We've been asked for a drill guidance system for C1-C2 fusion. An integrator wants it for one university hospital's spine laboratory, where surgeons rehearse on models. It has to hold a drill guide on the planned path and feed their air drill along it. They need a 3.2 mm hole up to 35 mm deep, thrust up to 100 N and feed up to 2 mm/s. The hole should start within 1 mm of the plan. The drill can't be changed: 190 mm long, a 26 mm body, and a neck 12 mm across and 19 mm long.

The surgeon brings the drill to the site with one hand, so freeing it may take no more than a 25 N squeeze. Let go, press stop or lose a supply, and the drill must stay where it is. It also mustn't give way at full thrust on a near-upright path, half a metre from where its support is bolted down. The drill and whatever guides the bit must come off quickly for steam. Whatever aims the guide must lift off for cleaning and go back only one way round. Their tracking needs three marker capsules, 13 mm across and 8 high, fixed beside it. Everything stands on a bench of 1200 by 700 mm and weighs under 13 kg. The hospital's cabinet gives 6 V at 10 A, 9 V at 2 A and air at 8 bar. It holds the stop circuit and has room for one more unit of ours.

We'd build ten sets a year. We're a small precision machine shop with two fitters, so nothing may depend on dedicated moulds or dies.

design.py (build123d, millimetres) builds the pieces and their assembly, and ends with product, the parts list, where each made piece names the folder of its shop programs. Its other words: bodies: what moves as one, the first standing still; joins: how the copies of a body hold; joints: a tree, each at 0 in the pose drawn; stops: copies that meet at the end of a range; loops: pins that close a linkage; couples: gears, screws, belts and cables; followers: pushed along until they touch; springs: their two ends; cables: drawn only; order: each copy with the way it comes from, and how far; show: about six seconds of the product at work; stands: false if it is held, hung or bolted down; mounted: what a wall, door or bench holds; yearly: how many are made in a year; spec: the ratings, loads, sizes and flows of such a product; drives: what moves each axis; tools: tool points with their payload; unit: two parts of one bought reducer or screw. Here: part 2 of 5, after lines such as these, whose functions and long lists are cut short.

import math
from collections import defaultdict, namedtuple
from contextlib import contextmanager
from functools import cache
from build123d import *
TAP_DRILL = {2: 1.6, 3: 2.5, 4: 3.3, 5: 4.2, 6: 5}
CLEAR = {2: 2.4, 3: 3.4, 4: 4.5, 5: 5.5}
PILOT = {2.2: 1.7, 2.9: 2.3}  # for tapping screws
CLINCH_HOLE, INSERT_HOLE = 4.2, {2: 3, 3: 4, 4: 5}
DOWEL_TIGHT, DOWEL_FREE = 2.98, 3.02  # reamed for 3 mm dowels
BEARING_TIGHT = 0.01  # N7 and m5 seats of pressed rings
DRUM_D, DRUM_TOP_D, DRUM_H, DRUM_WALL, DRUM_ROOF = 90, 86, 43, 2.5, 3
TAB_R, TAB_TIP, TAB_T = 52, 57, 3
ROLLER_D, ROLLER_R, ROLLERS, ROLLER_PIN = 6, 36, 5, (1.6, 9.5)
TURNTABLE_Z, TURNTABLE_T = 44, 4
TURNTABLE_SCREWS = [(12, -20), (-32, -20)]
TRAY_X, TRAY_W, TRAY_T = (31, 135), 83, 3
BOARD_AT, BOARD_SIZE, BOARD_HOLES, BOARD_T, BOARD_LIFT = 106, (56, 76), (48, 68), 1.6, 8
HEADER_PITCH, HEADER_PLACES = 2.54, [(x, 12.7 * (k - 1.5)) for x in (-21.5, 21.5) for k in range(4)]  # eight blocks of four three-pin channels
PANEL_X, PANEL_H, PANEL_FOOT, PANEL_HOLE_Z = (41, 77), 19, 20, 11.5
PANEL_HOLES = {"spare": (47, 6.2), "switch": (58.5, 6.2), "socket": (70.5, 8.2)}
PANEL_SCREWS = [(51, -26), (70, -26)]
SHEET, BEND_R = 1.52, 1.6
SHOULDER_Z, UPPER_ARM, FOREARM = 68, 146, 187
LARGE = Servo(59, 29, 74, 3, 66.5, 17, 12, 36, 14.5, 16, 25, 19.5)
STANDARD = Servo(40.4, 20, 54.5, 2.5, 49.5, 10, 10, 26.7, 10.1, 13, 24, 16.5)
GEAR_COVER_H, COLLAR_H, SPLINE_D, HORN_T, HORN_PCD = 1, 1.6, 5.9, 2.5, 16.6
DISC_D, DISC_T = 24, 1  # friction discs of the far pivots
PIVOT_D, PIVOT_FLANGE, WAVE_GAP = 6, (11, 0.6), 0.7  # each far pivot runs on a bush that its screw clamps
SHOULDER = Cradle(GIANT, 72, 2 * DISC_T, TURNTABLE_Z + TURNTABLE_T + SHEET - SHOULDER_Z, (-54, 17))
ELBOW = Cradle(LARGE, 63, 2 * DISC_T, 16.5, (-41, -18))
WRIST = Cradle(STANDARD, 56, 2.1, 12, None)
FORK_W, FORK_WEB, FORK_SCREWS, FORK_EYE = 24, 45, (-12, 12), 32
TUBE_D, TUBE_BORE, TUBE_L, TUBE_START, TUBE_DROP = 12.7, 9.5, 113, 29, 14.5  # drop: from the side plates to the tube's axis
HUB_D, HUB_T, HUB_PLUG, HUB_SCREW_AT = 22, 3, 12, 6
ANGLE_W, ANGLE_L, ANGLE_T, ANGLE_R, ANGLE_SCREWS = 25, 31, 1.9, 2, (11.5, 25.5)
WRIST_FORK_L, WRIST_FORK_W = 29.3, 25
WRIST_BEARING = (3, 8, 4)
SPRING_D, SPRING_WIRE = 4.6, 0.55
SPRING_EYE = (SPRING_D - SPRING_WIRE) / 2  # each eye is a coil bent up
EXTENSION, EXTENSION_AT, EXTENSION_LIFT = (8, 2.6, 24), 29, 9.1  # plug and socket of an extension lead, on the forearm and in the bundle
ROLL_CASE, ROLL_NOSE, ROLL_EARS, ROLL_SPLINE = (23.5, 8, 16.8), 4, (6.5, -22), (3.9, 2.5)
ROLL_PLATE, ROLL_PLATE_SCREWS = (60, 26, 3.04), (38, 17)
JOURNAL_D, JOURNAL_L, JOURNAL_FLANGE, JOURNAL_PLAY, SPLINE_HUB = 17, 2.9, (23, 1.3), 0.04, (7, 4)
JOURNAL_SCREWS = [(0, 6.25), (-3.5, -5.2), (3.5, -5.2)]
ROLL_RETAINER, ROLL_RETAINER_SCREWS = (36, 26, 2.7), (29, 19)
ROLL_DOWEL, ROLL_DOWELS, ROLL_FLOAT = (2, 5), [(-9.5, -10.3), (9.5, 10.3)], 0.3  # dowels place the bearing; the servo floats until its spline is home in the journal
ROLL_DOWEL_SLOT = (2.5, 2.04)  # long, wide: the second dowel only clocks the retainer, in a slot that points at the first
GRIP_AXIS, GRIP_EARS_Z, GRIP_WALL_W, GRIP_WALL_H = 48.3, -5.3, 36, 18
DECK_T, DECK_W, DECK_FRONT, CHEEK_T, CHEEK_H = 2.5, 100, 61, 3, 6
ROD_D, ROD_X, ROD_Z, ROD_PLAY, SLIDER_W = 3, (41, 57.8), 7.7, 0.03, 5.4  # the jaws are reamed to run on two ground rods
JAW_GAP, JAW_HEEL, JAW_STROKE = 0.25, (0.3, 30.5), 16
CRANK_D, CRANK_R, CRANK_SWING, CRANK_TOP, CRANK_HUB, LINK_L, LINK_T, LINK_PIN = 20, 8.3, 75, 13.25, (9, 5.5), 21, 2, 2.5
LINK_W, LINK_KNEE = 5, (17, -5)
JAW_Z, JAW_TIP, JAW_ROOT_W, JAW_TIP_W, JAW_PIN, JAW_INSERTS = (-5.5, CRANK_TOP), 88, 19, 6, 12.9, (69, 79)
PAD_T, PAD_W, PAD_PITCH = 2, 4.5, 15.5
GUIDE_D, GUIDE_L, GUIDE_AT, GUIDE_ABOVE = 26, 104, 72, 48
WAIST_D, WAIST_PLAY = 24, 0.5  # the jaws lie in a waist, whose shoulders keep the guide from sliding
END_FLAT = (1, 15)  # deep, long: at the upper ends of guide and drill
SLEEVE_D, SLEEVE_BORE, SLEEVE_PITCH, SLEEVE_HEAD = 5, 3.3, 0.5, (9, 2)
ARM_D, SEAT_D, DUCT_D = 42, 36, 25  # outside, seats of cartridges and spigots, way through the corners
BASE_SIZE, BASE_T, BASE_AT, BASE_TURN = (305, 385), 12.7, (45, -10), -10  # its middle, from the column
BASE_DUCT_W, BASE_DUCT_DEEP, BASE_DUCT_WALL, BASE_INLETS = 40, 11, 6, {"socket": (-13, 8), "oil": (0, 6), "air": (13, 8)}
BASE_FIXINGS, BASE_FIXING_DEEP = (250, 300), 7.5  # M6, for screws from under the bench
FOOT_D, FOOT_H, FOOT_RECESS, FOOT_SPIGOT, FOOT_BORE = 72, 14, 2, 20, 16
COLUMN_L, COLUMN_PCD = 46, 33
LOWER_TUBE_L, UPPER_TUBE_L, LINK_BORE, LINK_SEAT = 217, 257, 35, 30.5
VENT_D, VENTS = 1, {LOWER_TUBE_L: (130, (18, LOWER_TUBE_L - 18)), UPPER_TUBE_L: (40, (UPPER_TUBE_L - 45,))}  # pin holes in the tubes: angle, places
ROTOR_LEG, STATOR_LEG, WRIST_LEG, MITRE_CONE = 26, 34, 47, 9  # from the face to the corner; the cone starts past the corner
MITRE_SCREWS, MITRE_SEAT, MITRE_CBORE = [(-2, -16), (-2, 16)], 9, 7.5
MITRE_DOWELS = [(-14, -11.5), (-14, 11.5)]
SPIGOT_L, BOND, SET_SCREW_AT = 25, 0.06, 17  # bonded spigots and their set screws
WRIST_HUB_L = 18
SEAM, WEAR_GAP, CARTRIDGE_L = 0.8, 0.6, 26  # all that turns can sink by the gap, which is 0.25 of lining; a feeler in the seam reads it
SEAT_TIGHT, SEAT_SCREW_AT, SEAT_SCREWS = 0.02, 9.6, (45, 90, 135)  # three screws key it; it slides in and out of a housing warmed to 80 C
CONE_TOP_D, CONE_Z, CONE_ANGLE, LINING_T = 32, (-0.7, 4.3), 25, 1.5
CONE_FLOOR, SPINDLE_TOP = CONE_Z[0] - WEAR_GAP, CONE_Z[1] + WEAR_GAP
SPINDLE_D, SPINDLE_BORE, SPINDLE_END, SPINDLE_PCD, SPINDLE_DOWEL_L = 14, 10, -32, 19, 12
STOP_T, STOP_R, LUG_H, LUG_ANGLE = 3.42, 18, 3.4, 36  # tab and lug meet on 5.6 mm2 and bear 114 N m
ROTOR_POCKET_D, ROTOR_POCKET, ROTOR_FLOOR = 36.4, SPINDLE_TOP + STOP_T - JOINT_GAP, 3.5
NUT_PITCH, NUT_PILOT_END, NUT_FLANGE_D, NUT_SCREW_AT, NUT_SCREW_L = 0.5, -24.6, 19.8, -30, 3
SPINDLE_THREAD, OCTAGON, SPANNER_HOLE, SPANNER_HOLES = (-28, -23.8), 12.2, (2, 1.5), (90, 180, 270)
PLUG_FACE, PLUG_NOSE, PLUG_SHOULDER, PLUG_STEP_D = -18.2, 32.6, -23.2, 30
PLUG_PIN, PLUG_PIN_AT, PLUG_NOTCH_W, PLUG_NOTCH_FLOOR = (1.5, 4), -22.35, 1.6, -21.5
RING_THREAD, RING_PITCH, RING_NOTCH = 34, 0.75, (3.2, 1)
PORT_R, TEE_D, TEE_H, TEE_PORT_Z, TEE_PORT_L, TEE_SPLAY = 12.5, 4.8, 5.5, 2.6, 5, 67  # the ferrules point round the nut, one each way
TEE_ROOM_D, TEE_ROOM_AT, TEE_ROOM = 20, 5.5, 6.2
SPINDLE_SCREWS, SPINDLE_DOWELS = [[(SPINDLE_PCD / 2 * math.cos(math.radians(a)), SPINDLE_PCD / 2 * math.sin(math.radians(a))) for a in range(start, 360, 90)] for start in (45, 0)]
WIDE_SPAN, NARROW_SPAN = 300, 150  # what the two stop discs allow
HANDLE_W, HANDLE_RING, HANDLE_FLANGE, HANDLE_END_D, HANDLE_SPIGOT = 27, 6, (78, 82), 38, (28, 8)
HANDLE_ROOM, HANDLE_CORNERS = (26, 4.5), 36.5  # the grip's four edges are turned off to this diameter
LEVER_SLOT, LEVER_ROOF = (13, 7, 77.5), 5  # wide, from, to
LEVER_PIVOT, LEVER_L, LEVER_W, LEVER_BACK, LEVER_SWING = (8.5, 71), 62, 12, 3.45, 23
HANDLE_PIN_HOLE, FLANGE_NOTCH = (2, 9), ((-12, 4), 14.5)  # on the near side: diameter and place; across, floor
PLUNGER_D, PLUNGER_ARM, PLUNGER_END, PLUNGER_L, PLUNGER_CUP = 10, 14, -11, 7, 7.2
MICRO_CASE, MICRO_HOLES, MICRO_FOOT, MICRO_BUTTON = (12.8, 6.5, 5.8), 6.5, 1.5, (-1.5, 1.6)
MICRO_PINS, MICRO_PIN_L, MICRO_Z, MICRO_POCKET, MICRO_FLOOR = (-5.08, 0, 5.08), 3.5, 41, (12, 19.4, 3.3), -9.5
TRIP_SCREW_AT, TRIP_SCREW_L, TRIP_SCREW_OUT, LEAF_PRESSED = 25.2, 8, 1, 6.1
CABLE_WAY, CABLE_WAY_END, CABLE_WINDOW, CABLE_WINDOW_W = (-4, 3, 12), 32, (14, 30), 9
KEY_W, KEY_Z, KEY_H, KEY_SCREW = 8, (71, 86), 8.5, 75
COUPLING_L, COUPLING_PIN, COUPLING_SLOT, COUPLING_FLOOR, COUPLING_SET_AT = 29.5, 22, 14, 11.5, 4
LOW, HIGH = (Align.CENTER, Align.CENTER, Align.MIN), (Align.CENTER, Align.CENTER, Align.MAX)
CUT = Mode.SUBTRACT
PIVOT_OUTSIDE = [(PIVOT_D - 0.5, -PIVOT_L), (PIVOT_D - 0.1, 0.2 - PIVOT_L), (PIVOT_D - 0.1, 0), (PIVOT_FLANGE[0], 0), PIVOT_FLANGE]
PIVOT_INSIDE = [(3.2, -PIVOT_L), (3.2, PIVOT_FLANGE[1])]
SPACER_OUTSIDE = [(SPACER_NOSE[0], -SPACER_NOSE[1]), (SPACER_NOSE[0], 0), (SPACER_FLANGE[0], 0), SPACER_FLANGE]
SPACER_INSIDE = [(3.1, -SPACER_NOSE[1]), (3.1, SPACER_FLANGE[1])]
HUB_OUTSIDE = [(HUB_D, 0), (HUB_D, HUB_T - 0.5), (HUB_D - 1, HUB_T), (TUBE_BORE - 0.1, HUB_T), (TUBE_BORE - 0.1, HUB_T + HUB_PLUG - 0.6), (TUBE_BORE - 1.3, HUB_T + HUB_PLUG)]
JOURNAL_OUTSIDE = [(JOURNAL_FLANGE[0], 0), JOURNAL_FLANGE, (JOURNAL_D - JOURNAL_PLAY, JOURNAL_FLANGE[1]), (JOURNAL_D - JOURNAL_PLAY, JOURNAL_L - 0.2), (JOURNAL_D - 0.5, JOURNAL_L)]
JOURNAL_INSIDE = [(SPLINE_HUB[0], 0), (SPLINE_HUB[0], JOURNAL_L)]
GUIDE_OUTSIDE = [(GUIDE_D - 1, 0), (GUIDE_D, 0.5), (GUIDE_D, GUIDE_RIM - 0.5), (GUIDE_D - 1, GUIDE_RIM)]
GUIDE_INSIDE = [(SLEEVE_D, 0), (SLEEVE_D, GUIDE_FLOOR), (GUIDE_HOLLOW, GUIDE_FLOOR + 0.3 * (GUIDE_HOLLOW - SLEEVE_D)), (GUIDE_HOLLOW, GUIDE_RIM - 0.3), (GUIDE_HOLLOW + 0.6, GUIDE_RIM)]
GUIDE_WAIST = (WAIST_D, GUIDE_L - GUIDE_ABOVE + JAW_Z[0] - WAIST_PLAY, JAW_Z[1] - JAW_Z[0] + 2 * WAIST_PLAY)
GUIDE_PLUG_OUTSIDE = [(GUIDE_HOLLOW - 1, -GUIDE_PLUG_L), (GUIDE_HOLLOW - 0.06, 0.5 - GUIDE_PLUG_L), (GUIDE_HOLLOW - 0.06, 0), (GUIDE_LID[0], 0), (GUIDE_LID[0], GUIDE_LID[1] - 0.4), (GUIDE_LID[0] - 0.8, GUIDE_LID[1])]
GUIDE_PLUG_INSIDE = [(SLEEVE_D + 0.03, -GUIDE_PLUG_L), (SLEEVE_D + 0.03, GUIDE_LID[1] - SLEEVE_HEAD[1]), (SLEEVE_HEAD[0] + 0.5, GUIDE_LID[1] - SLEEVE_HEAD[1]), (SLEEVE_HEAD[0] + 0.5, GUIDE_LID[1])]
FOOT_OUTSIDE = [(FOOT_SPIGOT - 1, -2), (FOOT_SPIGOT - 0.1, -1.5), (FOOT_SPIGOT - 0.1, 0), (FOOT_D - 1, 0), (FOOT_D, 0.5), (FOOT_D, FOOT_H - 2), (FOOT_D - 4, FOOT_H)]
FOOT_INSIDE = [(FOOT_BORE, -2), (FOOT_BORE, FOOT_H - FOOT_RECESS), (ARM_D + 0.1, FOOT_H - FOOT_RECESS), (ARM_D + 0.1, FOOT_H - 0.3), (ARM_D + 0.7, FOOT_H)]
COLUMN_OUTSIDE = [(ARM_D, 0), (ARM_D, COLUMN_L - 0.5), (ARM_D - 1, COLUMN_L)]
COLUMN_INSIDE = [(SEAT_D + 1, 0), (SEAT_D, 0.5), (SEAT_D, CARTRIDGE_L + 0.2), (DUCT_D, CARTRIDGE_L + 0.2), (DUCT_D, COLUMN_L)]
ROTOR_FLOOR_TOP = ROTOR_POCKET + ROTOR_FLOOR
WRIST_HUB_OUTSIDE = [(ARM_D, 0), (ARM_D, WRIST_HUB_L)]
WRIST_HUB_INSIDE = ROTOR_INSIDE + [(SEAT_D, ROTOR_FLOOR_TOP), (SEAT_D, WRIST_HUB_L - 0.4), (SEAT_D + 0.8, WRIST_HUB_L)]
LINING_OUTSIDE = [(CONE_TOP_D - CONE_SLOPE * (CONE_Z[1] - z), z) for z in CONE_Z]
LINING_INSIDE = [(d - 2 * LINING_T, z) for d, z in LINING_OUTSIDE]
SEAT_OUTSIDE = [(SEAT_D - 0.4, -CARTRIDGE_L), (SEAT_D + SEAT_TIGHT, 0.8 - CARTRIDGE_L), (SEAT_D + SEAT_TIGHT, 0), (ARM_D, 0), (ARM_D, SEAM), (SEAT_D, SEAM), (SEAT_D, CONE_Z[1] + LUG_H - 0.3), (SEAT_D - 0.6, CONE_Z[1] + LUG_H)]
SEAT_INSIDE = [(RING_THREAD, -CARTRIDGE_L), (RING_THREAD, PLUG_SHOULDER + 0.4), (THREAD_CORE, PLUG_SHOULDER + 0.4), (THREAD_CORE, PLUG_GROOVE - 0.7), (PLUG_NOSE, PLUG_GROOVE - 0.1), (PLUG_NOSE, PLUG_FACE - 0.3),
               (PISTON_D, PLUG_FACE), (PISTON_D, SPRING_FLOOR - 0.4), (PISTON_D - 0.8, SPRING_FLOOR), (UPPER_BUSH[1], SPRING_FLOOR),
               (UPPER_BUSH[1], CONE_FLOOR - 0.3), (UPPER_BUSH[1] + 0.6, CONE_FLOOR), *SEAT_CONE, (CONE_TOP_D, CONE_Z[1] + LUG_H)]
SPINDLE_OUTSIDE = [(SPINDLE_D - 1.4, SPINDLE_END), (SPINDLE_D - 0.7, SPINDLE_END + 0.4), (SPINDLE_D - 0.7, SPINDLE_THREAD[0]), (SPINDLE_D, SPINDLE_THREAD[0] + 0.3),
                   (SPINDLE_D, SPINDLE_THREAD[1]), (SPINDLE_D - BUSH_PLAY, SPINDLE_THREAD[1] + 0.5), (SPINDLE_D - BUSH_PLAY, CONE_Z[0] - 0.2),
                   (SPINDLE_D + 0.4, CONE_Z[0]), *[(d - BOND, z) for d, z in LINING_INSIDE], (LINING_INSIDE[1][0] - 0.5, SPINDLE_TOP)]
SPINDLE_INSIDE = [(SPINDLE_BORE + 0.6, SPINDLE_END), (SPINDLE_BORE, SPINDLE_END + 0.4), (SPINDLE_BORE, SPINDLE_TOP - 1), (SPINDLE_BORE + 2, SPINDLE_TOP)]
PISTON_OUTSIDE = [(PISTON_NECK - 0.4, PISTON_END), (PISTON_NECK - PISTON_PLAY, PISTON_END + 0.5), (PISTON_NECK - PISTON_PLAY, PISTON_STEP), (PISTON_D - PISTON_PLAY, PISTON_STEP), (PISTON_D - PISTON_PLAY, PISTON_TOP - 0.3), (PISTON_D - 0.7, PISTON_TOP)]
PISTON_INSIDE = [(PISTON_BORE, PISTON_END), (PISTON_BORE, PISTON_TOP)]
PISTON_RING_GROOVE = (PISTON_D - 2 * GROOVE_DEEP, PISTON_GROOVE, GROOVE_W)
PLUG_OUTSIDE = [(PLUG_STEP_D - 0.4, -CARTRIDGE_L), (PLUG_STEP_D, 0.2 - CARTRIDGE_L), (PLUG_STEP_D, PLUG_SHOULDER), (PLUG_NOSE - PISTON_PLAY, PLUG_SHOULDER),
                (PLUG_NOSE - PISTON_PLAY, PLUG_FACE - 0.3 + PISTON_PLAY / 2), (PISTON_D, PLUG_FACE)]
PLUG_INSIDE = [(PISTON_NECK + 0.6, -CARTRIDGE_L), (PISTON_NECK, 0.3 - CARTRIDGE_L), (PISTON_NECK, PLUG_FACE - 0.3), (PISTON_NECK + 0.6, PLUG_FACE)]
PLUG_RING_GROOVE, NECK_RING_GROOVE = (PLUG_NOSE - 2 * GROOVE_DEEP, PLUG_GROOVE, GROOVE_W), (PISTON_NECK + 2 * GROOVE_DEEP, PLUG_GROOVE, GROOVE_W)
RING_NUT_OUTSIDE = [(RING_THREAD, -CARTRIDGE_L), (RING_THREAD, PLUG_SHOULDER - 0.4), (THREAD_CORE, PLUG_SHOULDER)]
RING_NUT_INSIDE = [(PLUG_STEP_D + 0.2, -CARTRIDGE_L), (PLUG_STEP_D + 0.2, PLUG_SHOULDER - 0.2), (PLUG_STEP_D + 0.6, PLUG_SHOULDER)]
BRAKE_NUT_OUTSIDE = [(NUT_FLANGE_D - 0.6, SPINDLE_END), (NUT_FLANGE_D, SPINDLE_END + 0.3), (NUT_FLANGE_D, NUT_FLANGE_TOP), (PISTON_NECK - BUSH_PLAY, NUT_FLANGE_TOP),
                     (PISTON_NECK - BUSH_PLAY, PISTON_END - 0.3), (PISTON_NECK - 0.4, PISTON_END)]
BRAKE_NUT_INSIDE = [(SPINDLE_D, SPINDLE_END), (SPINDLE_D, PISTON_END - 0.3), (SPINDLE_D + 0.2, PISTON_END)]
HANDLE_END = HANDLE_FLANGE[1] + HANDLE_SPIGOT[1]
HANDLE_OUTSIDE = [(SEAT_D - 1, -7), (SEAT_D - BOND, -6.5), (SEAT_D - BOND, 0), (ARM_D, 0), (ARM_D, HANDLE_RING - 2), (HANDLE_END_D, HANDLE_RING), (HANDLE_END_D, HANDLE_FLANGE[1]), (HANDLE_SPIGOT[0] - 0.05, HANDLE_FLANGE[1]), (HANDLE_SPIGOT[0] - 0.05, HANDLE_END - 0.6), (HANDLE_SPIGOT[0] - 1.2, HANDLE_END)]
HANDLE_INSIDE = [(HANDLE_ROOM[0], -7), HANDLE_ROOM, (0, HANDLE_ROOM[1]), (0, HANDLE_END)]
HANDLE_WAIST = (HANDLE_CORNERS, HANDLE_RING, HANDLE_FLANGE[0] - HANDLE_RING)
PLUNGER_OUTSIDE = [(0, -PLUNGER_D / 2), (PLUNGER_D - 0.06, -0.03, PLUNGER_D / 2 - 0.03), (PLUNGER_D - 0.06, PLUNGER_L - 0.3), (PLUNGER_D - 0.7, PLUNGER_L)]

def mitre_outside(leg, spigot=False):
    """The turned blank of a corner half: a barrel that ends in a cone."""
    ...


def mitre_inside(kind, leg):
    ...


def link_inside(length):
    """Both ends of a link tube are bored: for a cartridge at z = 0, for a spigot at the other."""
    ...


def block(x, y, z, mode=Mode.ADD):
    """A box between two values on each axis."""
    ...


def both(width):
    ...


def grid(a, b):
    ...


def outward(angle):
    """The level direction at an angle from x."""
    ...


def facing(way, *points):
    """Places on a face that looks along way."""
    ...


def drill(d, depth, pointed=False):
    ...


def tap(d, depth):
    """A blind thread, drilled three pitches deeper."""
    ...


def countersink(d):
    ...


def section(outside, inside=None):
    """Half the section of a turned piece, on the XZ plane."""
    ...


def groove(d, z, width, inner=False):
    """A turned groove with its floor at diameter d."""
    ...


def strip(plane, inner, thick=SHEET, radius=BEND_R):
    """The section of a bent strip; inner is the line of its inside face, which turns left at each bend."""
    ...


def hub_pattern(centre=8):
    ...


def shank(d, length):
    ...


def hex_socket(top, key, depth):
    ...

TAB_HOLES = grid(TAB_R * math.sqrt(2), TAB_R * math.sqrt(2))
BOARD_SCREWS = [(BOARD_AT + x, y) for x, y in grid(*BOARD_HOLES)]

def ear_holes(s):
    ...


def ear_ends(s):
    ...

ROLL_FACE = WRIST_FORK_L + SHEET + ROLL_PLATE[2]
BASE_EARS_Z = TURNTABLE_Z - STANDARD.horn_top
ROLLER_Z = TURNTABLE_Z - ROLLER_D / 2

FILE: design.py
def make_drum():
    roof, inner = DRUM_H - DRUM_ROOF, 2 * DRUM_WALL
    with BuildPart() as drum:
        revolve(section([(DRUM_D, 0), (DRUM_TOP_D, DRUM_H - 0.6), (DRUM_TOP_D - 1.2, DRUM_H)],
                        [(DRUM_D - inner, 0), (DRUM_TOP_D - inner, roof), (STANDARD.horn_d + 1.5, roof), (STANDARD.horn_d + 1.5, DRUM_H)]), Axis.Z)
        with BuildSketch() as tabs:
            with PolarLocations(0, 4, 45):
                Polygon((DRUM_D / 2 - 2, -8), (TAB_TIP, -4), (TAB_TIP, 4), (DRUM_D / 2 - 2, 8), align=None)
            fillet([v for v in tabs.vertices() if math.hypot(v.X, v.Y) > TAB_R], 2)
            with Locations(*TAB_HOLES):
                Circle(CLEAR[3] / 2, mode=CUT)
        extrude(amount=TAB_T)
        block((DRUM_D / 2 - 5, DRUM_D / 2), both(10), (0, 10), CUT)  # notch for the base servo's lead
        with Locations(*[(x, y, BASE_EARS_Z + STANDARD.ear_t) for x, y in ear_holes(STANDARD)]):
            Cylinder(3.5, roof - BASE_EARS_Z - STANDARD.ear_t, align=LOW)
            Cylinder(PILOT[2.9] / 2, 9, align=LOW, mode=CUT)
        with Locations((0, 0, DRUM_H)), PolarLocations(ROLLER_R, ROLLERS):
            with Locations((0, 0, -1)):
                Box(12, 10, 6, align=HIGH)
            drill(ROLLER_D + 0.6, ROLLER_D - 0.6)
            Box(ROLLER_PIN[1] + 0.5, ROLLER_PIN[0] + 0.2, DRUM_H - ROLLER_Z + ROLLER_PIN[0] / 2, align=HIGH, mode=CUT)
    return drum.part


def make_roller():
    """A ball on its axle pin."""
    with BuildPart() as roller:
        Sphere(ROLLER_D / 2)
        Cylinder(ROLLER_PIN[0] / 2, ROLLER_PIN[1])
    return roller.part


def make_turntable():
    with BuildPart() as table:
        Cylinder(DRUM_TOP_D / 2, TURNTABLE_T, align=LOW)
        fillet(table.edges().group_by(Axis.Z)[-1], 1.5)
        for d, places in ((7, [(0, 0)]), (CLEAR[2], [(x, 0) for x in both(HORN_PCD)] + [(30, 8)]), (INSERT_HOLE[3], TURNTABLE_SCREWS)):
            with Locations(*places):
                Hole(d / 2)
    return table.part


def make_tray():
    with BuildPart() as tray:
        with BuildSketch() as outline:
            with Locations((sum(TRAY_X) / 2, 0)):
                RectangleRounded(TRAY_X[1] - TRAY_X[0], TRAY_W, 3)
            Circle(DRUM_D / 2 + 0.6, mode=CUT)
            with Locations(*TAB_HOLES[2:], *BOARD_SCREWS):
                Circle(CLEAR[3] / 2, mode=CUT)
            with Locations(*PANEL_SCREWS):
                Circle(INSERT_HOLE[3] / 2, mode=CUT)
        extrude(amount=TRAY_T)
    return tray.part


PANEL_LINE = [(SHEET - TRAY_W / 2, PANEL_H), (SHEET - TRAY_W / 2, SHEET), (PANEL_FOOT - TRAY_W / 2, SHEET)]


def make_switch_panel():
    with BuildPart() as panel:
        extrude(strip(Plane.YZ.offset(PANEL_X[0]), PANEL_LINE), amount=PANEL_X[1] - PANEL_X[0], dir=(1, 0, 0))
        fillet(panel.edges().filter_by(Axis.Y).group_by(Axis.Z)[-1], 2)
        for x, d in PANEL_HOLES.values():
            with facing((0, -1, 0), (x, -TRAY_W / 2, PANEL_HOLE_Z)):
                drill(d, SHEET)
        with Locations(*[(x, y, SHEET) for x, y in PANEL_SCREWS]):
            drill(CLEAR[3], SHEET)
    return panel.part


def make_toggle_switch():
    with BuildPart() as switch:
        Box(7.9, 12.5, 9.7, align=HIGH)
        Cylinder(3, 7, align=LOW)
        with Locations(Location((0, 0, 6), (8, 0, 0))):
            Cone(1.1, 1.5, 10, align=LOW)
            with Locations((0, 0, 10)):
                Sphere(1.45)
        with Locations((0, 0, -9.7), (0, 4.5, -9.7)):
            Box(2, 0.8, 4, align=HIGH)
    return switch.part


def make_power_socket():
    with BuildPart() as socket:
        revolve(section([(10, -10), (10, 0), (8, 0), (8, 4.5)], [(0, -10), (0, 3), (2.5, 3), (2.5, -5), (5.8, -5), (5.8, 4.5)]), Axis.Z)
        with Locations((-2.5, 0, -10), (2.5, 0, -10)):
            Box(0.6, 2.2, 4, align=HIGH)
    return socket.part


def make_controller_board():
    with BuildPart() as board:
        with BuildSketch():
            Rectangle(*BOARD_SIZE)
            with Locations(*grid(*BOARD_HOLES)):
                Circle(1.6, mode=CUT)
        extrude(amount=BOARD_T)
    return board.part


def make_servo_header():
    with BuildPart() as header:
        Box(3 * HEADER_PITCH, 4 * HEADER_PITCH, 2.5, align=LOW)
        with GridLocations(HEADER_PITCH, HEADER_PITCH, 3, 4):
            Box(0.64, 0.64, 8.5, align=LOW)
    return header.part


def make_servo_plug():
    with BuildPart() as plug:
        Box(7.8, 2.4, 14, align=LOW)
        chamfer(plug.edges().filter_by(Axis.Z).group_by(Axis.Y)[0], 0.6)  # the key
        with GridLocations(HEADER_PITCH, 1, 3, 1):
            Box(0.6, 0.64, 7, align=LOW, mode=CUT)  # the contacts spring onto the pins
    return plug.part


# ======== Brackets and forks of the servo arm
def ear_plane(c):
    return c.fork / 2 - c.servo.horn_top


def back_wall(c):
    """Y of the inner face of the wall that carries the far pivot."""
    return c.back + SHEET - c.fork / 2


def cradle_line(c):
    """Tabs under the servo's ears, side plate and back wall, as (y, z)."""
    way = math.copysign(1, c.plate)
    tab = abs(c.spring_hole[1]) + 3.5 if c.spring_hole else c.servo.width / 2
    line = [(ear_plane(c) - SHEET, -way * tab), (ear_plane(c) - SHEET, c.plate), (back_wall(c), c.plate), (back_wall(c), -way * DISC_D / 2)]
    return line if way > 0 else line[::-1]


def cradle(c):
    """The bracket that holds a servo by its ears, with a clinch nut's hole in line with the output."""
    s, way = c.servo, math.copysign(1, c.plate)
    rear, front = [s.nose - s.length / 2 + x for x in both(max(s.ears, s.pitch_x + CLEAR[3] + 3))]
    tab, wall, bend = (ear_plane(c) - SHEET - 0.1, ear_plane(c) + 1), back_wall(c), BEND_R + 0.9
    with BuildPart() as bracket:
        extrude(strip(Plane.YZ.offset(rear), cradle_line(c)), amount=front - rear, dir=(1, 0, 0))
        block((s.nose - s.length - 0.4, s.nose + 0.4), (ear_plane(c) - SHEET - bend, tab[1]), both(80), CUT)  # the case passes here
        block((rear, front), tab, (-way * s.width / 2, -way * 40), CUT)
        if c.spring_hole:
            root, eye = Vector(rear + 3.5, -way * (s.width / 2 - 2)), Vector(c.spring_hole)
            with BuildSketch(Plane.XZ.offset(-ear_plane(c))):  # a lobe for the spring's eye
                SlotCenterPoint((root + eye) / 2, eye, 6)
                with Locations((s.nose - s.length / 2, 0)):
                    Rectangle(s.length + 0.8, s.width + 0.8, mode=CUT)
                with Locations(eye):
                    Circle(CLEAR[2] / 2, mode=CUT)
            extrude(amount=SHEET)
        with BuildSketch(Plane.XZ.offset(-wall - 0.1)):  # the back wall tapers round the pivot
            with Locations(((rear + front) / 2, c.plate - way * (bend + 22))):
                Rectangle(front - rear, 40)
            Circle(DISC_D / 2 - 0.5, mode=CUT)
            Polygon((0, -way * 11.5), (rear, c.plate - way * 8), (rear, c.plate), (front, c.plate), (front, c.plate - way * 8), (8.1, -way * 8.1), align=None, mode=CUT)
        extrude(amount=SHEET + 0.2, mode=CUT)
        with facing((0, 1, 0), *[(x, ear_plane(c), z) for x, z in ear_holes(s)]):
            drill(CLEAR[3], SHEET)
        with facing((0, 1, 0), (0, wall, 0)):
            drill(CLINCH_HOLE, SHEET)
    return bracket.part


def make_shoulder_bracket():
    with BuildPart() as bracket:
        add(cradle(SHOULDER))
        for d, places in ((7, [(0, 0)]), (CLEAR[2], [(x, 0) for x in both(HORN_PCD)]), (CLEAR[3], TURNTABLE_SCREWS)):
            with Locations(*[(x, y, SHOULDER.plate) for x, y in places]):
                drill(d, SHEET)
    return bracket.part


ELBOW_ANGLE_AT = TUBE_START - HUB_T  # outer faces of the two tube brackets, from elbow and wrist
WRIST_ANGLE_AT = TUBE_START + TUBE_L + HUB_T - FOREARM


def make_elbow_bracket():
    with BuildPart() as bracket:
        add(cradle(ELBOW))
        block((LARGE.nose, LARGE.nose + 2), (0, ear_plane(ELBOW)), both(7), CUT)  # the lead's grommet passes here
        with Locations(*[(ELBOW_ANGLE_AT - x, 0, ELBOW.plate + SHEET) for x in ANGLE_SCREWS]):
            drill(CLEAR[2], SHEET)
        with Locations((-17, -5, ELBOW.plate), (-37, -5, ELBOW.plate)):
            hub_pattern()
    return bracket.part


def make_wrist_bracket():
    with BuildPart() as bracket:
        add(cradle(WRIST))
        block((9.5, 20), (-40, 4.6), both(40), CUT)  # the roll servo swings past here
        with Locations(*[(WRIST_ANGLE_AT + x, 0, WRIST.plate + SHEET) for x in ANGLE_SCREWS]):
            drill(CLEAR[2], SHEET)
        with Locations((-2, -7, WRIST.plate)):
            hub_pattern()
    return bracket.part


ANGLE_LINE = [(-ANGLE_T, -ANGLE_W / 2), (-ANGLE_T, TUBE_DROP), (-ANGLE_L, TUBE_DROP)]


def make_tube_bracket():
    top = TUBE_DROP + ANGLE_T
    with BuildPart() as angle:
        extrude(strip(Plane.XZ, ANGLE_LINE, ANGLE_T, ANGLE_R), amount=ANGLE_W / 2, both=True)
        fillet(angle.edges().filter_by(Axis.X).group_by(Axis.Z)[0], ANGLE_W / 2 - 0.5)
        fillet(angle.edges().filter_by(Axis.Z).group_by(Axis.X)[0], 8)
        with facing((1, 0, 0), (0, 0, 0)):
            drill(8, ANGLE_T)
        with facing((1, 0, 0), *[(0, 0, z) for z in both(HORN_PCD)]):
            drill(CLEAR[2], ANGLE_T)
        with Locations(*[(-x, 0, top) for x in ANGLE_SCREWS]):
            drill(CLEAR[2], ANGLE_T)
        with Locations((-sum(ANGLE_SCREWS) / 2, 0, top)):
            drill(8, ANGLE_T)
    return angle.part


def make_tube_hub():
    with BuildPart() as hub:
        revolve(section(HUB_OUTSIDE), Axis.Z)
        with Locations(*[(x, 0, HUB_T) for x in both(HORN_PCD)]):
            drill(2, HUB_T)
        with facing((1, 0, 0), (TUBE_BORE / 2, 0, HUB_T + HUB_SCREW_AT)):
            drill(3, TUBE_BORE)
    return hub.part


def make_forearm_tube():
    with BuildPart() as tube:
        Cylinder(TUBE_D / 2, TUBE_L, align=LOW)
        Hole(TUBE_BORE / 2)
        with facing((1, 0, 0), *[(TUBE_D / 2, 0, z) for z in (HUB_SCREW_AT, TUBE_L - HUB_SCREW_AT)]):
            drill(CLEAR[3], TUBE_D / 2)
    return tube.part


def fork_line(c, eye):
    """The inside of a fork, as (x, y): its pivot is the origin and its web lies toward +x."""
    half = c.fork / 2
    if c is WRIST:
        return [(-eye / 2, -half), (WRIST_FORK_L, -half), (WRIST_FORK_L, half), (-eye / 2, half)]
    web = UPPER_ARM / 2 - SHEET
    knee = web - half + FORK_WEB / 2
    return [(-eye / 2, -half), (knee, -half), (web, -FORK_WEB / 2), (web, FORK_WEB / 2), (knee, half), (-eye / 2, half)]


def fork(c, width, eye, far_hole):
    with BuildPart() as piece:
        extrude(strip(Plane.XY, fork_line(c, eye + 2)), amount=eye / 2 + 1, both=True)
        with BuildSketch(Plane.XZ):
            Circle(eye / 2)
            Rectangle(UPPER_ARM, width, align=(Align.MIN, Align.CENTER))
        extrude(amount=c.fork, both=True, mode=Mode.INTERSECT)
        with facing((0, 1, 0), (0, c.fork / 2, 0)):
            hub_pattern()
        with facing((0, 1, 0), (0, -c.fork / 2, 0)):
            drill(far_hole, SHEET)
    return piece.part


def arm_fork(c, eye):
    with BuildPart() as piece:
        add(fork(c, FORK_W, eye, PIVOT_D + 0.1))
        with facing((1, 0, 0), *[(UPPER_ARM / 2, y, 0) for y in FORK_SCREWS]):
            drill(CLEAR[3], SHEET)
        with facing((1, 0, 0), (UPPER_ARM / 2, 0, 0)):
            drill(8, SHEET)
    return piece.part


def make_lower_fork():
    return arm_fork(SHOULDER, FORK_EYE)


def make_upper_fork():
    return arm_fork(ELBOW, FORK_W)


ROLL_WINDOW = ((ROLL_NOSE - ROLL_CASE[0] - ROLL_FLOAT, ROLL_NOSE + ROLL_FLOAT), both(ROLL_CASE[1] + 2 * ROLL_FLOAT))
ROLL_HOLES = [(y, 0) for y in ROLL_EARS] + grid(*ROLL_PLATE_SCREWS)


def make_wrist_fork():
    with BuildPart() as piece:
        add(fork(WRIST, WRIST_FORK_W, WRIST_FORK_W, WRIST_BEARING[1] - BEARING_TIGHT))
        block((WRIST_FORK_L - 1, WRIST_FORK_L + 2), *ROLL_WINDOW, CUT)
        with facing((-1, 0, 0), *[(WRIST_FORK_L, y, z) for y, z in ROLL_HOLES]):
            drill(2.2, SHEET)
    return piece.part


def make_roll_plate():
    wide, high, thick = ROLL_PLATE
    with BuildPart() as plate:
        with BuildSketch():
            RectangleRounded(wide, high, 3)
            with Locations((sum(ROLL_WINDOW[0]) / 2, 0)):
                RectangleRounded(*(b - a for a, b in ROLL_WINDOW), 1.5, mode=CUT)
            with Locations(*ROLL_HOLES, *grid(*ROLL_RETAINER_SCREWS)):
                Circle(1, mode=CUT)
            with Locations(*ROLL_DOWELS):
                Circle((ROLL_DOWEL[0] - 0.02) / 2, mode=CUT)
        extrude(amount=thick)
    return plate.part


def make_roll_journal():
    with BuildPart() as journal:
        revolve(section(JOURNAL_OUTSIDE, JOURNAL_INSIDE), Axis.Z)
        with Locations(*[(x, y, JOURNAL_L) for x, y in JOURNAL_SCREWS]):
            drill(2, JOURNAL_L)
    return journal.part


def make_roll_retainer():
    """The journal turns in its bore, and the journal's flange between it and the roll plate."""
    wide, high, thick = ROLL_RETAINER
    locating, clocking = ROLL_DOWELS
    with BuildPart() as retainer:
        with BuildSketch():
            RectangleRounded(wide, high, 3)
            Circle(JOURNAL_D / 2, mode=CUT)
            with Locations(locating):
                Circle((ROLL_DOWEL[0] + 0.02) / 2, mode=CUT)
            with Locations(clocking):
                SlotOverall(*ROLL_DOWEL_SLOT, rotation=Vector(X).get_angle(Vector(clocking) - Vector(locating)), mode=CUT)
        extrude(amount=thick)
        with facing((0, 0, -1), (0, 0, 0)):
            drill(JOURNAL_FLANGE[0] + 0.4, JOURNAL_FLANGE[1] + JOURNAL_PLAY)
        with Locations(*[(x, y, thick) for x, y in grid(*ROLL_RETAINER_SCREWS)]):
            drill(CLEAR[2], thick)
            countersink(2)
    return retainer.part


def make_friction_disc():
    with BuildPart() as disc:
        Cylinder(DISC_D / 2, DISC_T, align=LOW)
        Hole(PIVOT_D / 2 + 0.1)
    return disc.part


def make_pivot_bush():
    with BuildPart() as bush:
        revolve(section(PIVOT_OUTSIDE, PIVOT_INSIDE), Axis.Z)
    return bush.part


def make_pivot_spacer():
    with BuildPart() as spacer:
        revolve(section(SPACER_OUTSIDE, SPACER_INSIDE), Axis.Z)
    return spacer.part


def make_balance_springs(length):
    """Two close-wound tension springs hooked in series, between the insides of their outer eyes."""
    eye, half = SPRING_EYE - SPRING_WIRE / 2, length / 2
    neck = eye + SPRING_EYE - 0.9
    with BuildPart() as springs:
        with Locations((0, 0, neck), (0, 0, half + neck)):
            Cylinder(SPRING_D / 2, half - 2 * neck, align=LOW)
            Cylinder(SPRING_D / 2 - SPRING_WIRE, half - 2 * neck, align=LOW, mode=CUT)
        for z, turn in ((eye, 0), (half - eye - 0.1, 45), (half + eye + 0.1, -45), (length - eye, 0)):
            with Locations(Pos(0, 0, z) * Rot(0, 0, turn) * Rot(90, 0, 0)):
                Torus(SPRING_EYE, SPRING_WIRE / 2)
    return springs.part


def make_cable_tie():
    """Drawn tight round the forearm tube and the leads on top of it."""
    with BuildPart() as tie:
        with BuildSketch(mode=Mode.PRIVATE) as loop:
            Circle(TUBE_D / 2)
            with Locations((0, TUBE_D / 2 + 1)):
                SlotOverall(10, 3.6)
            make_hull()
        with BuildSketch():
            add(loop.sketch)
            offset(amount=0.9)
            add(loop.sketch, mode=CUT)
            with Locations((0, TUBE_D / 2 + 4.6)):
                Rectangle(4.5, 3)
        extrude(amount=1.25, both=True)
    return tie.part


def make_bundle_tie():
    with BuildPart() as tie:
        with BuildSketch():
            RectangleRounded(EXTENSION[0] + 1.8, 8.3, 1.9)
            RectangleRounded(EXTENSION[0], 6.5, 0.6, mode=CUT)
        extrude(amount=1.25, both=True)
        block((-7.5, -EXTENSION[0] / 2 - 0.3), both(4.5), both(2.5))
    return tie.part


def make_extension_connector():
    """A servo plug in its socket's shroud; the lead runs along z."""
    wide, thick, long = EXTENSION
    with BuildPart() as pair:
        with BuildSketch():
            RectangleRounded(wide, thick, 0.6)
            Rectangle(4, 1.3, mode=CUT)
        extrude(amount=long / 2, both=True)
        with BuildSketch(Plane.XY.offset(long / 2 - 3)):  # the seam between them
            Rectangle(wide, thick)
            Rectangle(wide - 0.6, thick - 0.6, mode=CUT)
        extrude(amount=0.3, mode=CUT)
    return pair.part


# ======== Gripper
GRIP_BACK, GRIP_FACE = ROLL_FACE + JOURNAL_PLAY / 2 + JOURNAL_L, GRIP_AXIS - STANDARD.width / 2 - 0.1
DECK_UNDER, DECK_TOP = GRIP_EARS_Z + STANDARD.ear_t, GRIP_EARS_Z + STANDARD.up
DECK_SEAT = (ear_ends(STANDARD)[0] - 0.5, GRIP_WALL_W / 2)  # it is thick where the servo's ears lie
DECK_WINDOW = (GRIP_FACE, 2 * GRIP_AXIS - GRIP_FACE), (STANDARD.nose - STANDARD.length - 0.2, STANDARD.nose + 0.2)
GRIP_EARS = [(GRIP_AXIS + x, y) for y, x in ear_holes(STANDARD)]

def make_gripper_body():
    long = GRIP_BACK, DECK_FRONT
    with BuildPart() as body:
        block(long, both(DECK_W), (DECK_TOP - DECK_T, DECK_TOP))
        block(long, DECK_SEAT, (DECK_UNDER, DECK_TOP))
        block((GRIP_BACK, GRIP_FACE), both(GRIP_WALL_W), both(GRIP_WALL_H))
        for side in (-1, 1):
            block(long, (side * DECK_W / 2, side * (DECK_W / 2 - CHEEK_T)), (DECK_TOP, DECK_TOP + CHEEK_H))
        with BuildSketch(Plane.XY.offset(DECK_UNDER)):
            with Locations(tuple(sum(ends) / 2 for ends in DECK_WINDOW)):
                RectangleRounded(*(b - a for a, b in DECK_WINDOW), 1.6)
            with Locations((GUIDE_AT, 0)):
                Circle(WAIST_D / 2 + 0.3)
        extrude(amount=DECK_TOP - DECK_UNDER, mode=CUT)
        with Locations(*[(x, y, DECK_TOP) for x, y in GRIP_EARS]):
            drill(3, DECK_TOP - DECK_UNDER)
        with facing((0, 1, 0), *[(x, DECK_W / 2, ROD_Z) for x in ROD_X]):
            drill(DOWEL_TIGHT, DECK_W)
        with facing((1, 0, 0), (GRIP_FACE, 0, 0)):  # the spline hub is its pilot
            drill(SPLINE_HUB[0] + 0.02, GRIP_FACE - GRIP_BACK)
        with facing((1, 0, 0), *[(GRIP_FACE, y, z) for y, z in JOURNAL_SCREWS]):
            drill(CLEAR[2], GRIP_FACE - GRIP_BACK)
            countersink(2)
    return body.part


JAW_EYE = (JAW_PIN - 2.6, JAW_ROOT_W)


def make_near_jaw():
    """Its pads' faces lie on y = 0. A long heel runs on the front rod, and an eye on the rear one keeps it from nodding."""
    root, (rear, front), slider = DECK_FRONT + JAW_GAP, ROD_X, [ROD_Z + z for z in both(SLIDER_W)]
    with BuildPart() as jaw:
        with BuildSketch(Plane.XY.offset(JAW_Z[0])):
            Polygon((root, PAD_T), (JAW_TIP, PAD_T), (JAW_TIP, JAW_TIP_W), (root + 3, JAW_ROOT_W), (root, JAW_ROOT_W), align=None)
        extrude(amount=JAW_Z[1] - JAW_Z[0])
        block((root + 3.5, JAW_TIP - 2), (PAD_T + 2.5, 30), (JAW_Z[0] + 2, JAW_Z[1] - 2), CUT)
        block((root, root + 2.5), (JAW_ROOT_W, JAW_ROOT_W + 5), JAW_Z)
        block((front - SLIDER_W / 2, root), JAW_HEEL, slider)
        block((front - SLIDER_W / 2, root), (JAW_EYE[0], JAW_HEEL[1]), (slider[0], JAW_Z[1]))
        block((rear - SLIDER_W / 2 + 0.2, root), JAW_EYE, (slider[0], JAW_Z[1]))
        with facing((0, 1, 0), *[(x, JAW_HEEL[1], ROD_Z) for x in ROD_X]):
            drill(ROD_D + ROD_PLAY, JAW_HEEL[1])
        with Locations((GRIP_AXIS, JAW_PIN, JAW_Z[1])):
            drill(INSERT_HOLE[2], 4)
        with facing((0, 1, 0), *[(x, PAD_T + 4, sum(JAW_Z) / 2) for x in JAW_INSERTS]):
            Cylinder(3.1, 2, align=HIGH)
            drill(INSERT_HOLE[2], 4)
    return jaw.part


def make_far_jaw():
    with BuildPart() as jaw:
        add(make_near_jaw())
        mirror(about=Plane.XZ, mode=Mode.REPLACE)
    return jaw.part


def make_jaw_pad():
    with BuildPart() as pad:
        with BuildSketch():
            RectangleRounded(PAD_W, JAW_Z[1] - JAW_Z[0] - 1, 1)
        extrude(amount=PAD_T)
    return pad.part


def make_jaw_link():
    """Cranked, to pass round the other link's pin."""
    with BuildPart() as link:
        with BuildSketch():
            for eye in ((0, 0), (LINK_L, 0)):
                SlotCenterPoint((Vector(eye) + Vector(LINK_KNEE)) / 2, eye, LINK_W)
            with Locations((0, 0), (LINK_L, 0)):
                Circle(LINK_PIN / 2 + 0.1, mode=CUT)
        extrude(amount=LINK_T)
    return link.part


def make_link_screw():
    """A shoulder screw; its shoulder seats on z = 0."""
    head = LINK_T + 0.2
    with BuildPart() as screw:
        revolve(section([(1.6, -HORN_T), (2, 0.2 - HORN_T), (2, 0), (LINK_PIN, 0), (LINK_PIN, head), (4, head), (4, head + 1.2), (3.4, head + 1.5)]), Axis.Z)
        hex_socket(head + 1.5, 1.5, 1.1)
    return screw.part


def make_guide_tube():
    with BuildPart() as tube:
        revolve(section(GUIDE_OUTSIDE, GUIDE_INSIDE), Axis.Z)
        groove(*GUIDE_WAIST)
        block((GUIDE_D / 2 - END_FLAT[0], GUIDE_D), both(GUIDE_D), (GUIDE_L - END_FLAT[1], GUIDE_L), CUT)
    return tube.part


def make_guide_plug():
    with BuildPart() as plug:
        revolve(section(GUIDE_PLUG_OUTSIDE, GUIDE_PLUG_INSIDE), Axis.Z)
    return plug.part


def make_drill_bush():
    """A long sleeve; its head has a funnel for the bit and a slot for a coin."""
    across, high = SLEEVE_HEAD
    with BuildPart() as sleeve:
        revolve(section([(SLEEVE_D - 0.6, 0), (SLEEVE_D, 0.3), (SLEEVE_D, GUIDE_L - high), (across, GUIDE_L - high), (across, GUIDE_L)],
                        [(SLEEVE_BORE, 0), (SLEEVE_BORE, GUIDE_L - high), (SLEEVE_BORE + 2 * high, GUIDE_L)]), Axis.Z)
        block(both(across), both(1.6), (GUIDE_L - 1, GUIDE_L), CUT)
    return sleeve.part


# ======== Holding arm: stand
BASE_REAR = BASE_AT[1] + BASE_SIZE[1] / 2
BENCH_SCREWS = [(BASE_AT[0] + x, BASE_AT[1] + y) for x, y in grid(*BASE_FIXINGS)]
COLUMN_SCREWS = grid(COLUMN_PCD / math.sqrt(2), COLUMN_PCD / math.sqrt(2))


def make_base_plate():
    with BuildPart() as plate:
        with BuildSketch(), Locations(BASE_AT):
            RectangleRounded(*BASE_SIZE, 2)
        extrude(amount=BASE_T)
        Hole(FOOT_SPIGOT / 2)
        with BuildSketch():  # way for cable and hoses to the rear edge
            with Locations((0, (BASE_REAR - BASE_DUCT_WALL) / 2)):
                RectangleRounded(10, BASE_REAR - BASE_DUCT_WALL, 4)
            with Locations((0, BASE_REAR - BASE_DUCT_WALL - 25)):
                RectangleRounded(BASE_DUCT_W, 50, 5)
        extrude(amount=BASE_DUCT_DEEP, mode=CUT)
        with facing((0, 0, -1), *COLUMN_SCREWS):
            drill(CLEAR[5], BASE_T)
            drill(9, 5.7)
        with facing((0, 0, -1), *BENCH_SCREWS):
            tap(6, BASE_FIXING_DEEP)
        for x, d in BASE_INLETS.values():
            with facing((0, 1, 0), (x, BASE_REAR, BASE_T / 2)):
                drill(d, BASE_DUCT_WALL + 3)
    return plate.part


def make_foot():
    with BuildPart() as foot:
        revolve(section(FOOT_OUTSIDE, FOOT_INSIDE), Axis.Z)
        with Locations(*COLUMN_SCREWS):
            Hole(CLEAR[5] / 2)
    return foot.part


def set_screw_hole(z, wall=4):
    with facing((0, -1, 0), (0, -ARM_D / 2, z)):
        drill(4, wall)


SEAT_SCREW_WAYS = [outward(-angle) for angle in SEAT_SCREWS]  # in a housing, which faces the other way than its cartridge


def seat_screw_holes():
    for way in SEAT_SCREW_WAYS:
        with facing(way, way * ARM_D / 2 + (0, 0, SEAT_SCREW_AT)):
            drill(CLEAR[3], 4)
            countersink(3)


def tee_room():
    with facing((0, 0, -1), (-TEE_ROOM_AT, 0, CARTRIDGE_L)):
        drill(TEE_ROOM_D, TEE_ROOM)


def make_column():
    """Like every fixed housing it is drawn from its cartridge's face inward."""
    with BuildPart() as column:
        revolve(section(COLUMN_OUTSIDE, COLUMN_INSIDE), Axis.Z)
        with Locations(*[(x, y, COLUMN_L) for x, y in COLUMN_SCREWS]):
            tap(5, 8)
        tee_room()
        seat_screw_holes()
    return column.part


# ======== Holding arm: corners. Each half rises along z from its face; its mate leaves along +x
def mitre_plane(leg):
    return Plane((0, 0, leg), x_dir=(1, 0, -1), z_dir=(1, 0, 1))


def rotor_holes():
    with Locations((0, 0, ROTOR_FLOOR_TOP)):
        with Locations(*SPINDLE_SCREWS):
            drill(CLEAR[3], ROTOR_FLOOR)
        with Locations(*SPINDLE_DOWELS):
            drill(DOWEL_FREE, ROTOR_FLOOR)


def mitre_half(kind, leg, heads):
    """heads: this half takes the screws' heads, the other their threads."""
    with BuildPart() as half:
        revolve(section(mitre_outside(leg, kind == "tube"), mitre_inside(kind, leg)), Axis.Z)
        split(bisect_by=mitre_plane(leg), keep=Keep.BOTTOM)
        with Locations(mitre_plane(leg).location):
            with Locations(*MITRE_DOWELS):
                drill(DOWEL_FREE if heads else DOWEL_TIGHT, 3.5)
            with Locations(*MITRE_SCREWS):
                if heads:
                    drill(CLEAR[4], MITRE_SEAT)
                    with Locations((0, 0, -MITRE_SEAT)):
                        drill(MITRE_CBORE, 22)
                else:
                    tap(4, 8)
        if kind == "rotor":
            rotor_holes()
        elif kind == "stator":
            tee_room()
            seat_screw_holes()
        else:
            with facing((-1, 0, 0), (STATOR_LEG - CARTRIDGE_L - 0.3, 0, leg)):  # the mate's cartridge reaches in here
                drill(ROTOR_POCKET_D, 12)
            with facing((-1, 0, 0), (-SEAT_D / 2, 0, -SET_SCREW_AT)):
                drill(4.2, 1)
    return half.part


def make_rotor_mitre():
    return mitre_half("rotor", ROTOR_LEG, False)


def make_rotor_mitre_cap():
    return mitre_half("rotor", ROTOR_LEG, True)


def make_tube_mitre():
    return mitre_half("tube", ROTOR_LEG, True)


def make_stator_mitre():
    return mitre_half("stator", STATOR_LEG, False)


def make_wrist_mitre():
    return mitre_half("stator", WRIST_LEG, True)


def link_tube(length):
    with BuildPart() as tube:
        revolve(section([(ARM_D, 0), (ARM_D, length)], link_inside(length)), Axis.Z)
        seat_screw_holes()
        set_screw_hole(length - SET_SCREW_AT)
        angle, places = VENTS[length]
        with facing(outward(angle), *[outward(angle) * ARM_D / 2 + (0, 0, z) for z in places]):
            drill(VENT_D, 4)
    return tube.part


def make_lower_tube():
    return link_tube(LOWER_TUBE_L)


def make_upper_tube():
    return link_tube(UPPER_TUBE_L)


WRIST_HUB_SET = WRIST_HUB_L - 3.5


def make_wrist_hub():
    with BuildPart() as hub:
        revolve(section(WRIST_HUB_OUTSIDE, WRIST_HUB_INSIDE), Axis.Z)
        rotor_holes()
        with facing((0, 1, 0), (0, ARM_D / 2, WRIST_HUB_SET)):
            drill(4, 4)
    return hub.part


# ======== Holding arm: joint cartridge
def sector(radius, start, end):
    """A slice of a circle between two angles."""
    at = lambda a: (radius * math.cos(math.radians(a)), radius * math.sin(math.radians(a)))
    with BuildSketch() as piece:
        with BuildLine():
            Polyline(at(start), (0, 0), at(end))
            ThreePointArc(at(start), at((start + end) / 2), at(end))
        make_face()
    return piece.sketch


def make_cone_seat():
    """Cone, spring room and cylinder in one piece, so that no thread carries the joint's torque."""
    with BuildPart() as seat:
        revolve(section(SEAT_OUTSIDE, SEAT_INSIDE), Axis.Z)
        with BuildSketch(Plane.XY.offset(CONE_Z[1])):  # the rim is milled away but for the stop lug
            add(sector(ARM_D / 2, LUG_ANGLE / 2, 360 - LUG_ANGLE / 2))
        extrude(amount=LUG_H, mode=CUT)
        for way in map(outward, SEAT_SCREWS):
            with facing(way, way * ARM_D / 2 - (0, 0, SEAT_SCREW_AT)):
                drill(3, 6)
        with facing((0, 1, 0), (0, ARM_D / 2, PLUG_PIN_AT)):
            drill(PLUG_PIN[0], 6)
    return seat.part


def make_spindle():
    with BuildPart() as spindle:
        revolve(section(SPINDLE_OUTSIDE, SPINDLE_INSIDE), Axis.Z)
        with BuildSketch(Plane.XY.offset(SPINDLE_END)):  # flats for the nut's set screw
            Circle(SPINDLE_D)
            RegularPolygon(OCTAGON / 2, 8, major_radius=False, rotation=22.5, mode=CUT)
        extrude(amount=SPINDLE_THREAD[0] - SPINDLE_END, mode=CUT)
        for d, places in ((3, SPINDLE_SCREWS), (DOWEL_TIGHT, SPINDLE_DOWELS)):
            with Locations(*[(x, y, SPINDLE_TOP) for x, y in places]):
                drill(d, SPINDLE_TOP - CONE_Z[0])
    return spindle.part


def make_cone_lining():
    with BuildPart() as lining:
        revolve(section(LINING_OUTSIDE, LINING_INSIDE), Axis.Z)
    return lining.part


def make_brake_piston():
    with BuildPart() as piston:
        revolve(section(PISTON_OUTSIDE, PISTON_INSIDE), Axis.Z)
        groove(*PISTON_RING_GROOVE)
    return piston.part


def make_cylinder_plug():
    with BuildPart() as plug:
        revolve(section(PLUG_OUTSIDE, PLUG_INSIDE), Axis.Z)
        groove(*PLUG_RING_GROOVE)
        groove(*NECK_RING_GROOVE, inner=True)
        with facing((0, 0, -1), (-PORT_R, 0, -CARTRIDGE_L)):  # oil port
            drill(3, 5)
            drill(TAP_DRILL[3], CARTRIDGE_L + PLUG_FACE)
        with BuildSketch(Plane.XY.offset(-CARTRIDGE_L)):  # notch for the pin
            SlotCenterPoint((0, SEAT_D / 2), (0, SEAT_D / 2 - PLUG_PIN[1]), PLUG_NOTCH_W)
        extrude(amount=CARTRIDGE_L + PLUG_NOTCH_FLOOR, mode=CUT)
    return plug.part


def make_ring_nut():
    with BuildPart() as nut:
        revolve(section(RING_NUT_OUTSIDE, RING_NUT_INSIDE), Axis.Z)
        with Locations((0, 0, -CARTRIDGE_L)), PolarLocations(0, 2, 45, 180):  # four notches for a peg spanner
            Box(ARM_D, *RING_NOTCH, align=LOW, mode=CUT)
    return nut.part


def make_brake_nut():
    """Its plain upper bore is a pilot on the spindle; the thread lies below it."""
    with BuildPart() as nut:
        revolve(section(BRAKE_NUT_OUTSIDE, BRAKE_NUT_INSIDE), Axis.Z)
        with facing((1, 0, 0), (NUT_FLANGE_D / 2, 0, NUT_SCREW_AT)):
            drill(2, 4)
        for way in map(outward, SPANNER_HOLES):  # for a hook spanner
            with facing(way, way * NUT_FLANGE_D / 2 + (0, 0, NUT_SCREW_AT)):
                drill(*SPANNER_HOLE)
    return nut.part


def stop_disc(span):
    """Its tab meets the seat's lug at both ends of the span."""
    tab = (360 - span - LUG_ANGLE) / 2
    with BuildPart() as disc:
        with BuildSketch():
            Circle(CONE_TOP_D / 2 - 0.4)
            add(sector(STOP_R, -tab, tab))
            Circle(SPINDLE_BORE / 2 + 1.15, mode=CUT)
            with PolarLocations(SPINDLE_PCD / 2, 8):
                Circle(1.6, mode=CUT)
        extrude(amount=STOP_T)
    return disc.part


def make_wide_stop_disc():
    return stop_disc(WIDE_SPAN)


def make_narrow_stop_disc():
    return stop_disc(NARROW_SPAN)


def make_oil_banjo(*sides):
    """A hollow screw through a swivelling body, with a crimped ferrule for each hose."""
    with BuildPart() as banjo:
        Cylinder(TEE_D / 2, TEE_H, align=LOW)
        add(shank(3, 3.5))
        hex_socket(TEE_H, 2, 1)
        for side in sides:
            with facing(outward(side * TEE_SPLAY), (0, 0, TEE_PORT_Z)):
                Cylinder(1.3, TEE_PORT_L, align=LOW)
        for side in sides:
            with facing(outward(side * TEE_SPLAY), (0, 0, TEE_PORT_Z)):
                Cylinder(0.4, TEE_PORT_L, align=LOW, mode=CUT)
        with Locations((0, 0, TEE_PORT_Z + 0.6)):
            drill(1.2, TEE_H + 3)
    return banjo.part


# ======== Holding arm: handle, lever and coupling
PLUNGER_Z = LEVER_PIVOT[1] - PLUNGER_ARM
PLUNGER_X = LEVER_PIVOT[0] - (LEVER_BACK + PLUNGER_D / 2) / math.cos(math.radians(LEVER_SWING)) + PLUNGER_ARM * math.tan(math.radians(LEVER_SWING))
MICRO_X, MICRO_Y = LEVER_PIVOT[0] - LEVER_BACK - TRIP_SCREW_OUT - LEAF_PRESSED, -MICRO_CASE[2]  # their holes, and the wall that they lie on
MICRO_SCREWS = [MICRO_Z + z for z in both(MICRO_HOLES)]
TRIP_SCREWS = [(TRIP_SCREW_AT, LEVER_BACK, z) for z in both(MICRO_CASE[2])]


def make_handle():
    half = HANDLE_W / 2
    with BuildPart() as handle:
        revolve(section(HANDLE_OUTSIDE, HANDLE_INSIDE), Axis.Z)
        groove(*HANDLE_WAIST)
        with BuildSketch(Plane.XY.offset(HANDLE_RING)):
            Circle(ARM_D / 2)
            Rectangle(HANDLE_W, HANDLE_W, mode=CUT)
        extrude(amount=HANDLE_FLANGE[0] - HANDLE_RING, mode=CUT)
        block((-ARM_D, -half), both(KEY_W), (HANDLE_FLANGE[0], HANDLE_END), CUT)
        block(FLANGE_NOTCH[0], (-ARM_D, -FLANGE_NOTCH[1]), HANDLE_FLANGE, CUT)
        with facing((0, -1, 0), (0, -half, HANDLE_PIN_HOLE[1])):
            drill(HANDLE_PIN_HOLE[0], 2)
        with BuildSketch(Plane.YZ.offset(LEVER_ROOF)), Locations((0, sum(LEVER_SLOT[1:]) / 2)):
            RectangleRounded(LEVER_SLOT[0], LEVER_SLOT[2] - LEVER_SLOT[1], 2.5)
        extrude(amount=half - LEVER_ROOF, mode=CUT)
        with facing((0, 1, 0), (LEVER_PIVOT[0], half, LEVER_PIVOT[1])):
            drill(DOWEL_TIGHT, HANDLE_W)
        with facing((1, 0, 0), (LEVER_ROOF, 0, PLUNGER_Z)):
            drill(PLUNGER_D, LEVER_ROOF - PLUNGER_END)
            countersink(PLUNGER_D / 2)
        with BuildSketch(Plane.YZ.offset(MICRO_FLOOR)), Locations((MICRO_Y + MICRO_POCKET[0] / 2, MICRO_Z)):
            RectangleRounded(*MICRO_POCKET)
        extrude(amount=LEVER_ROOF - MICRO_FLOOR, mode=CUT)
        with facing((0, 1, 0), *[(MICRO_X, half, z) for z in MICRO_SCREWS]):
            drill(4.2, half + MICRO_Y)
        with facing((0, 1, 0), *[(MICRO_X, MICRO_Y, z) for z in MICRO_SCREWS]):
            tap(2, 5)
        with facing((0, 0, -1), (*CABLE_WAY[:2], HANDLE_ROOM[1])):
            drill(CABLE_WAY[2], CABLE_WAY_END - HANDLE_ROOM[1], pointed=True)
        with BuildSketch(Plane.XZ.offset(-half)), Locations((CABLE_WAY[0], sum(CABLE_WINDOW) / 2)):  # cable and hose leave on the far side
            SlotCenterToCenter(CABLE_WINDOW[1] - CABLE_WINDOW[0], CABLE_WINDOW_W, rotation=90)
        extrude(amount=half - CABLE_WAY[1], mode=CUT)
        with facing((-1, 0, 0), (-half, 0, KEY_SCREW)):
            tap(3, 6)
        with facing((0, 1, 0), (0, SEAT_D / 2, WRIST_HUB_SET - WRIST_HUB_L)):
            drill(4.2, 1)
        for way in ((1, 0, 0), (0, 1, 0)):
            with facing(way, Vector(way) * (HANDLE_SPIGOT[0] / 2) + (0, 0, HANDLE_FLANGE[1] + COUPLING_SET_AT)):
                drill(4.2, 1)
    return handle.part


def make_lever():
    """Its pivot is the origin, its free end at +x; the heel at -x is its stop at rest. A nose and a lip keep the fingers on it."""
    slope = math.radians(LEVER_SWING)
    heel = Vector(-math.sin(slope), math.cos(slope)) * LEVER_BACK
    lip, belly, throat = (LEVER_L - 9, -15.5), (34, -14.5), (8, -7)
    with BuildPart() as lever:
        with BuildSketch() as side:
            with BuildLine():
                Polyline((0, LEVER_BACK), (LEVER_L, LEVER_BACK), (LEVER_L, -17), (LEVER_L - 6, -17), lip)
                ThreePointArc(lip, belly, throat)
                Polyline(throat, (4, -11), (-2, -11), heel - Vector(math.cos(slope), math.sin(slope)) * 3, heel)
                RadiusArc(heel, (0, LEVER_BACK), LEVER_BACK)
            make_face()
            fillet(side.vertices().group_by(Axis.X)[-1], 3)
            fillet([v for v in side.vertices() if (round(v.X, 3), round(v.Y, 3)) in (lip, throat)], 6)
            fillet([v for v in side.vertices() if v.X < throat[0] and v.Y < -10.9], 2)
            Circle(DOWEL_FREE / 2, mode=CUT)
        extrude(amount=LEVER_W / 2, both=True)
        chamfer([f.outer_wire().edges() for f in lever.faces().filter_by(Axis.Z)], 0.5)
        with facing((0, 1, 0), *TRIP_SCREWS):  # a key reaches the set screws from below
            drill(3, TRIP_SCREW_L + 1)
            drill(TAP_DRILL[3], 20)
    return lever.part


def make_lever_plunger():
    with BuildPart() as plunger:
        revolve(section(PLUNGER_OUTSIDE), Axis.Z)
        with Locations((0, 0, PLUNGER_L)):
            drill(PLUNGER_CUP, PLUNGER_L)
    return plunger.part


def make_lever_spring():
    with BuildPart() as spring:
        Cylinder(3.5, PLUNGER_X - PLUNGER_END, align=LOW)
        Hole(2.7)
    return spring.part
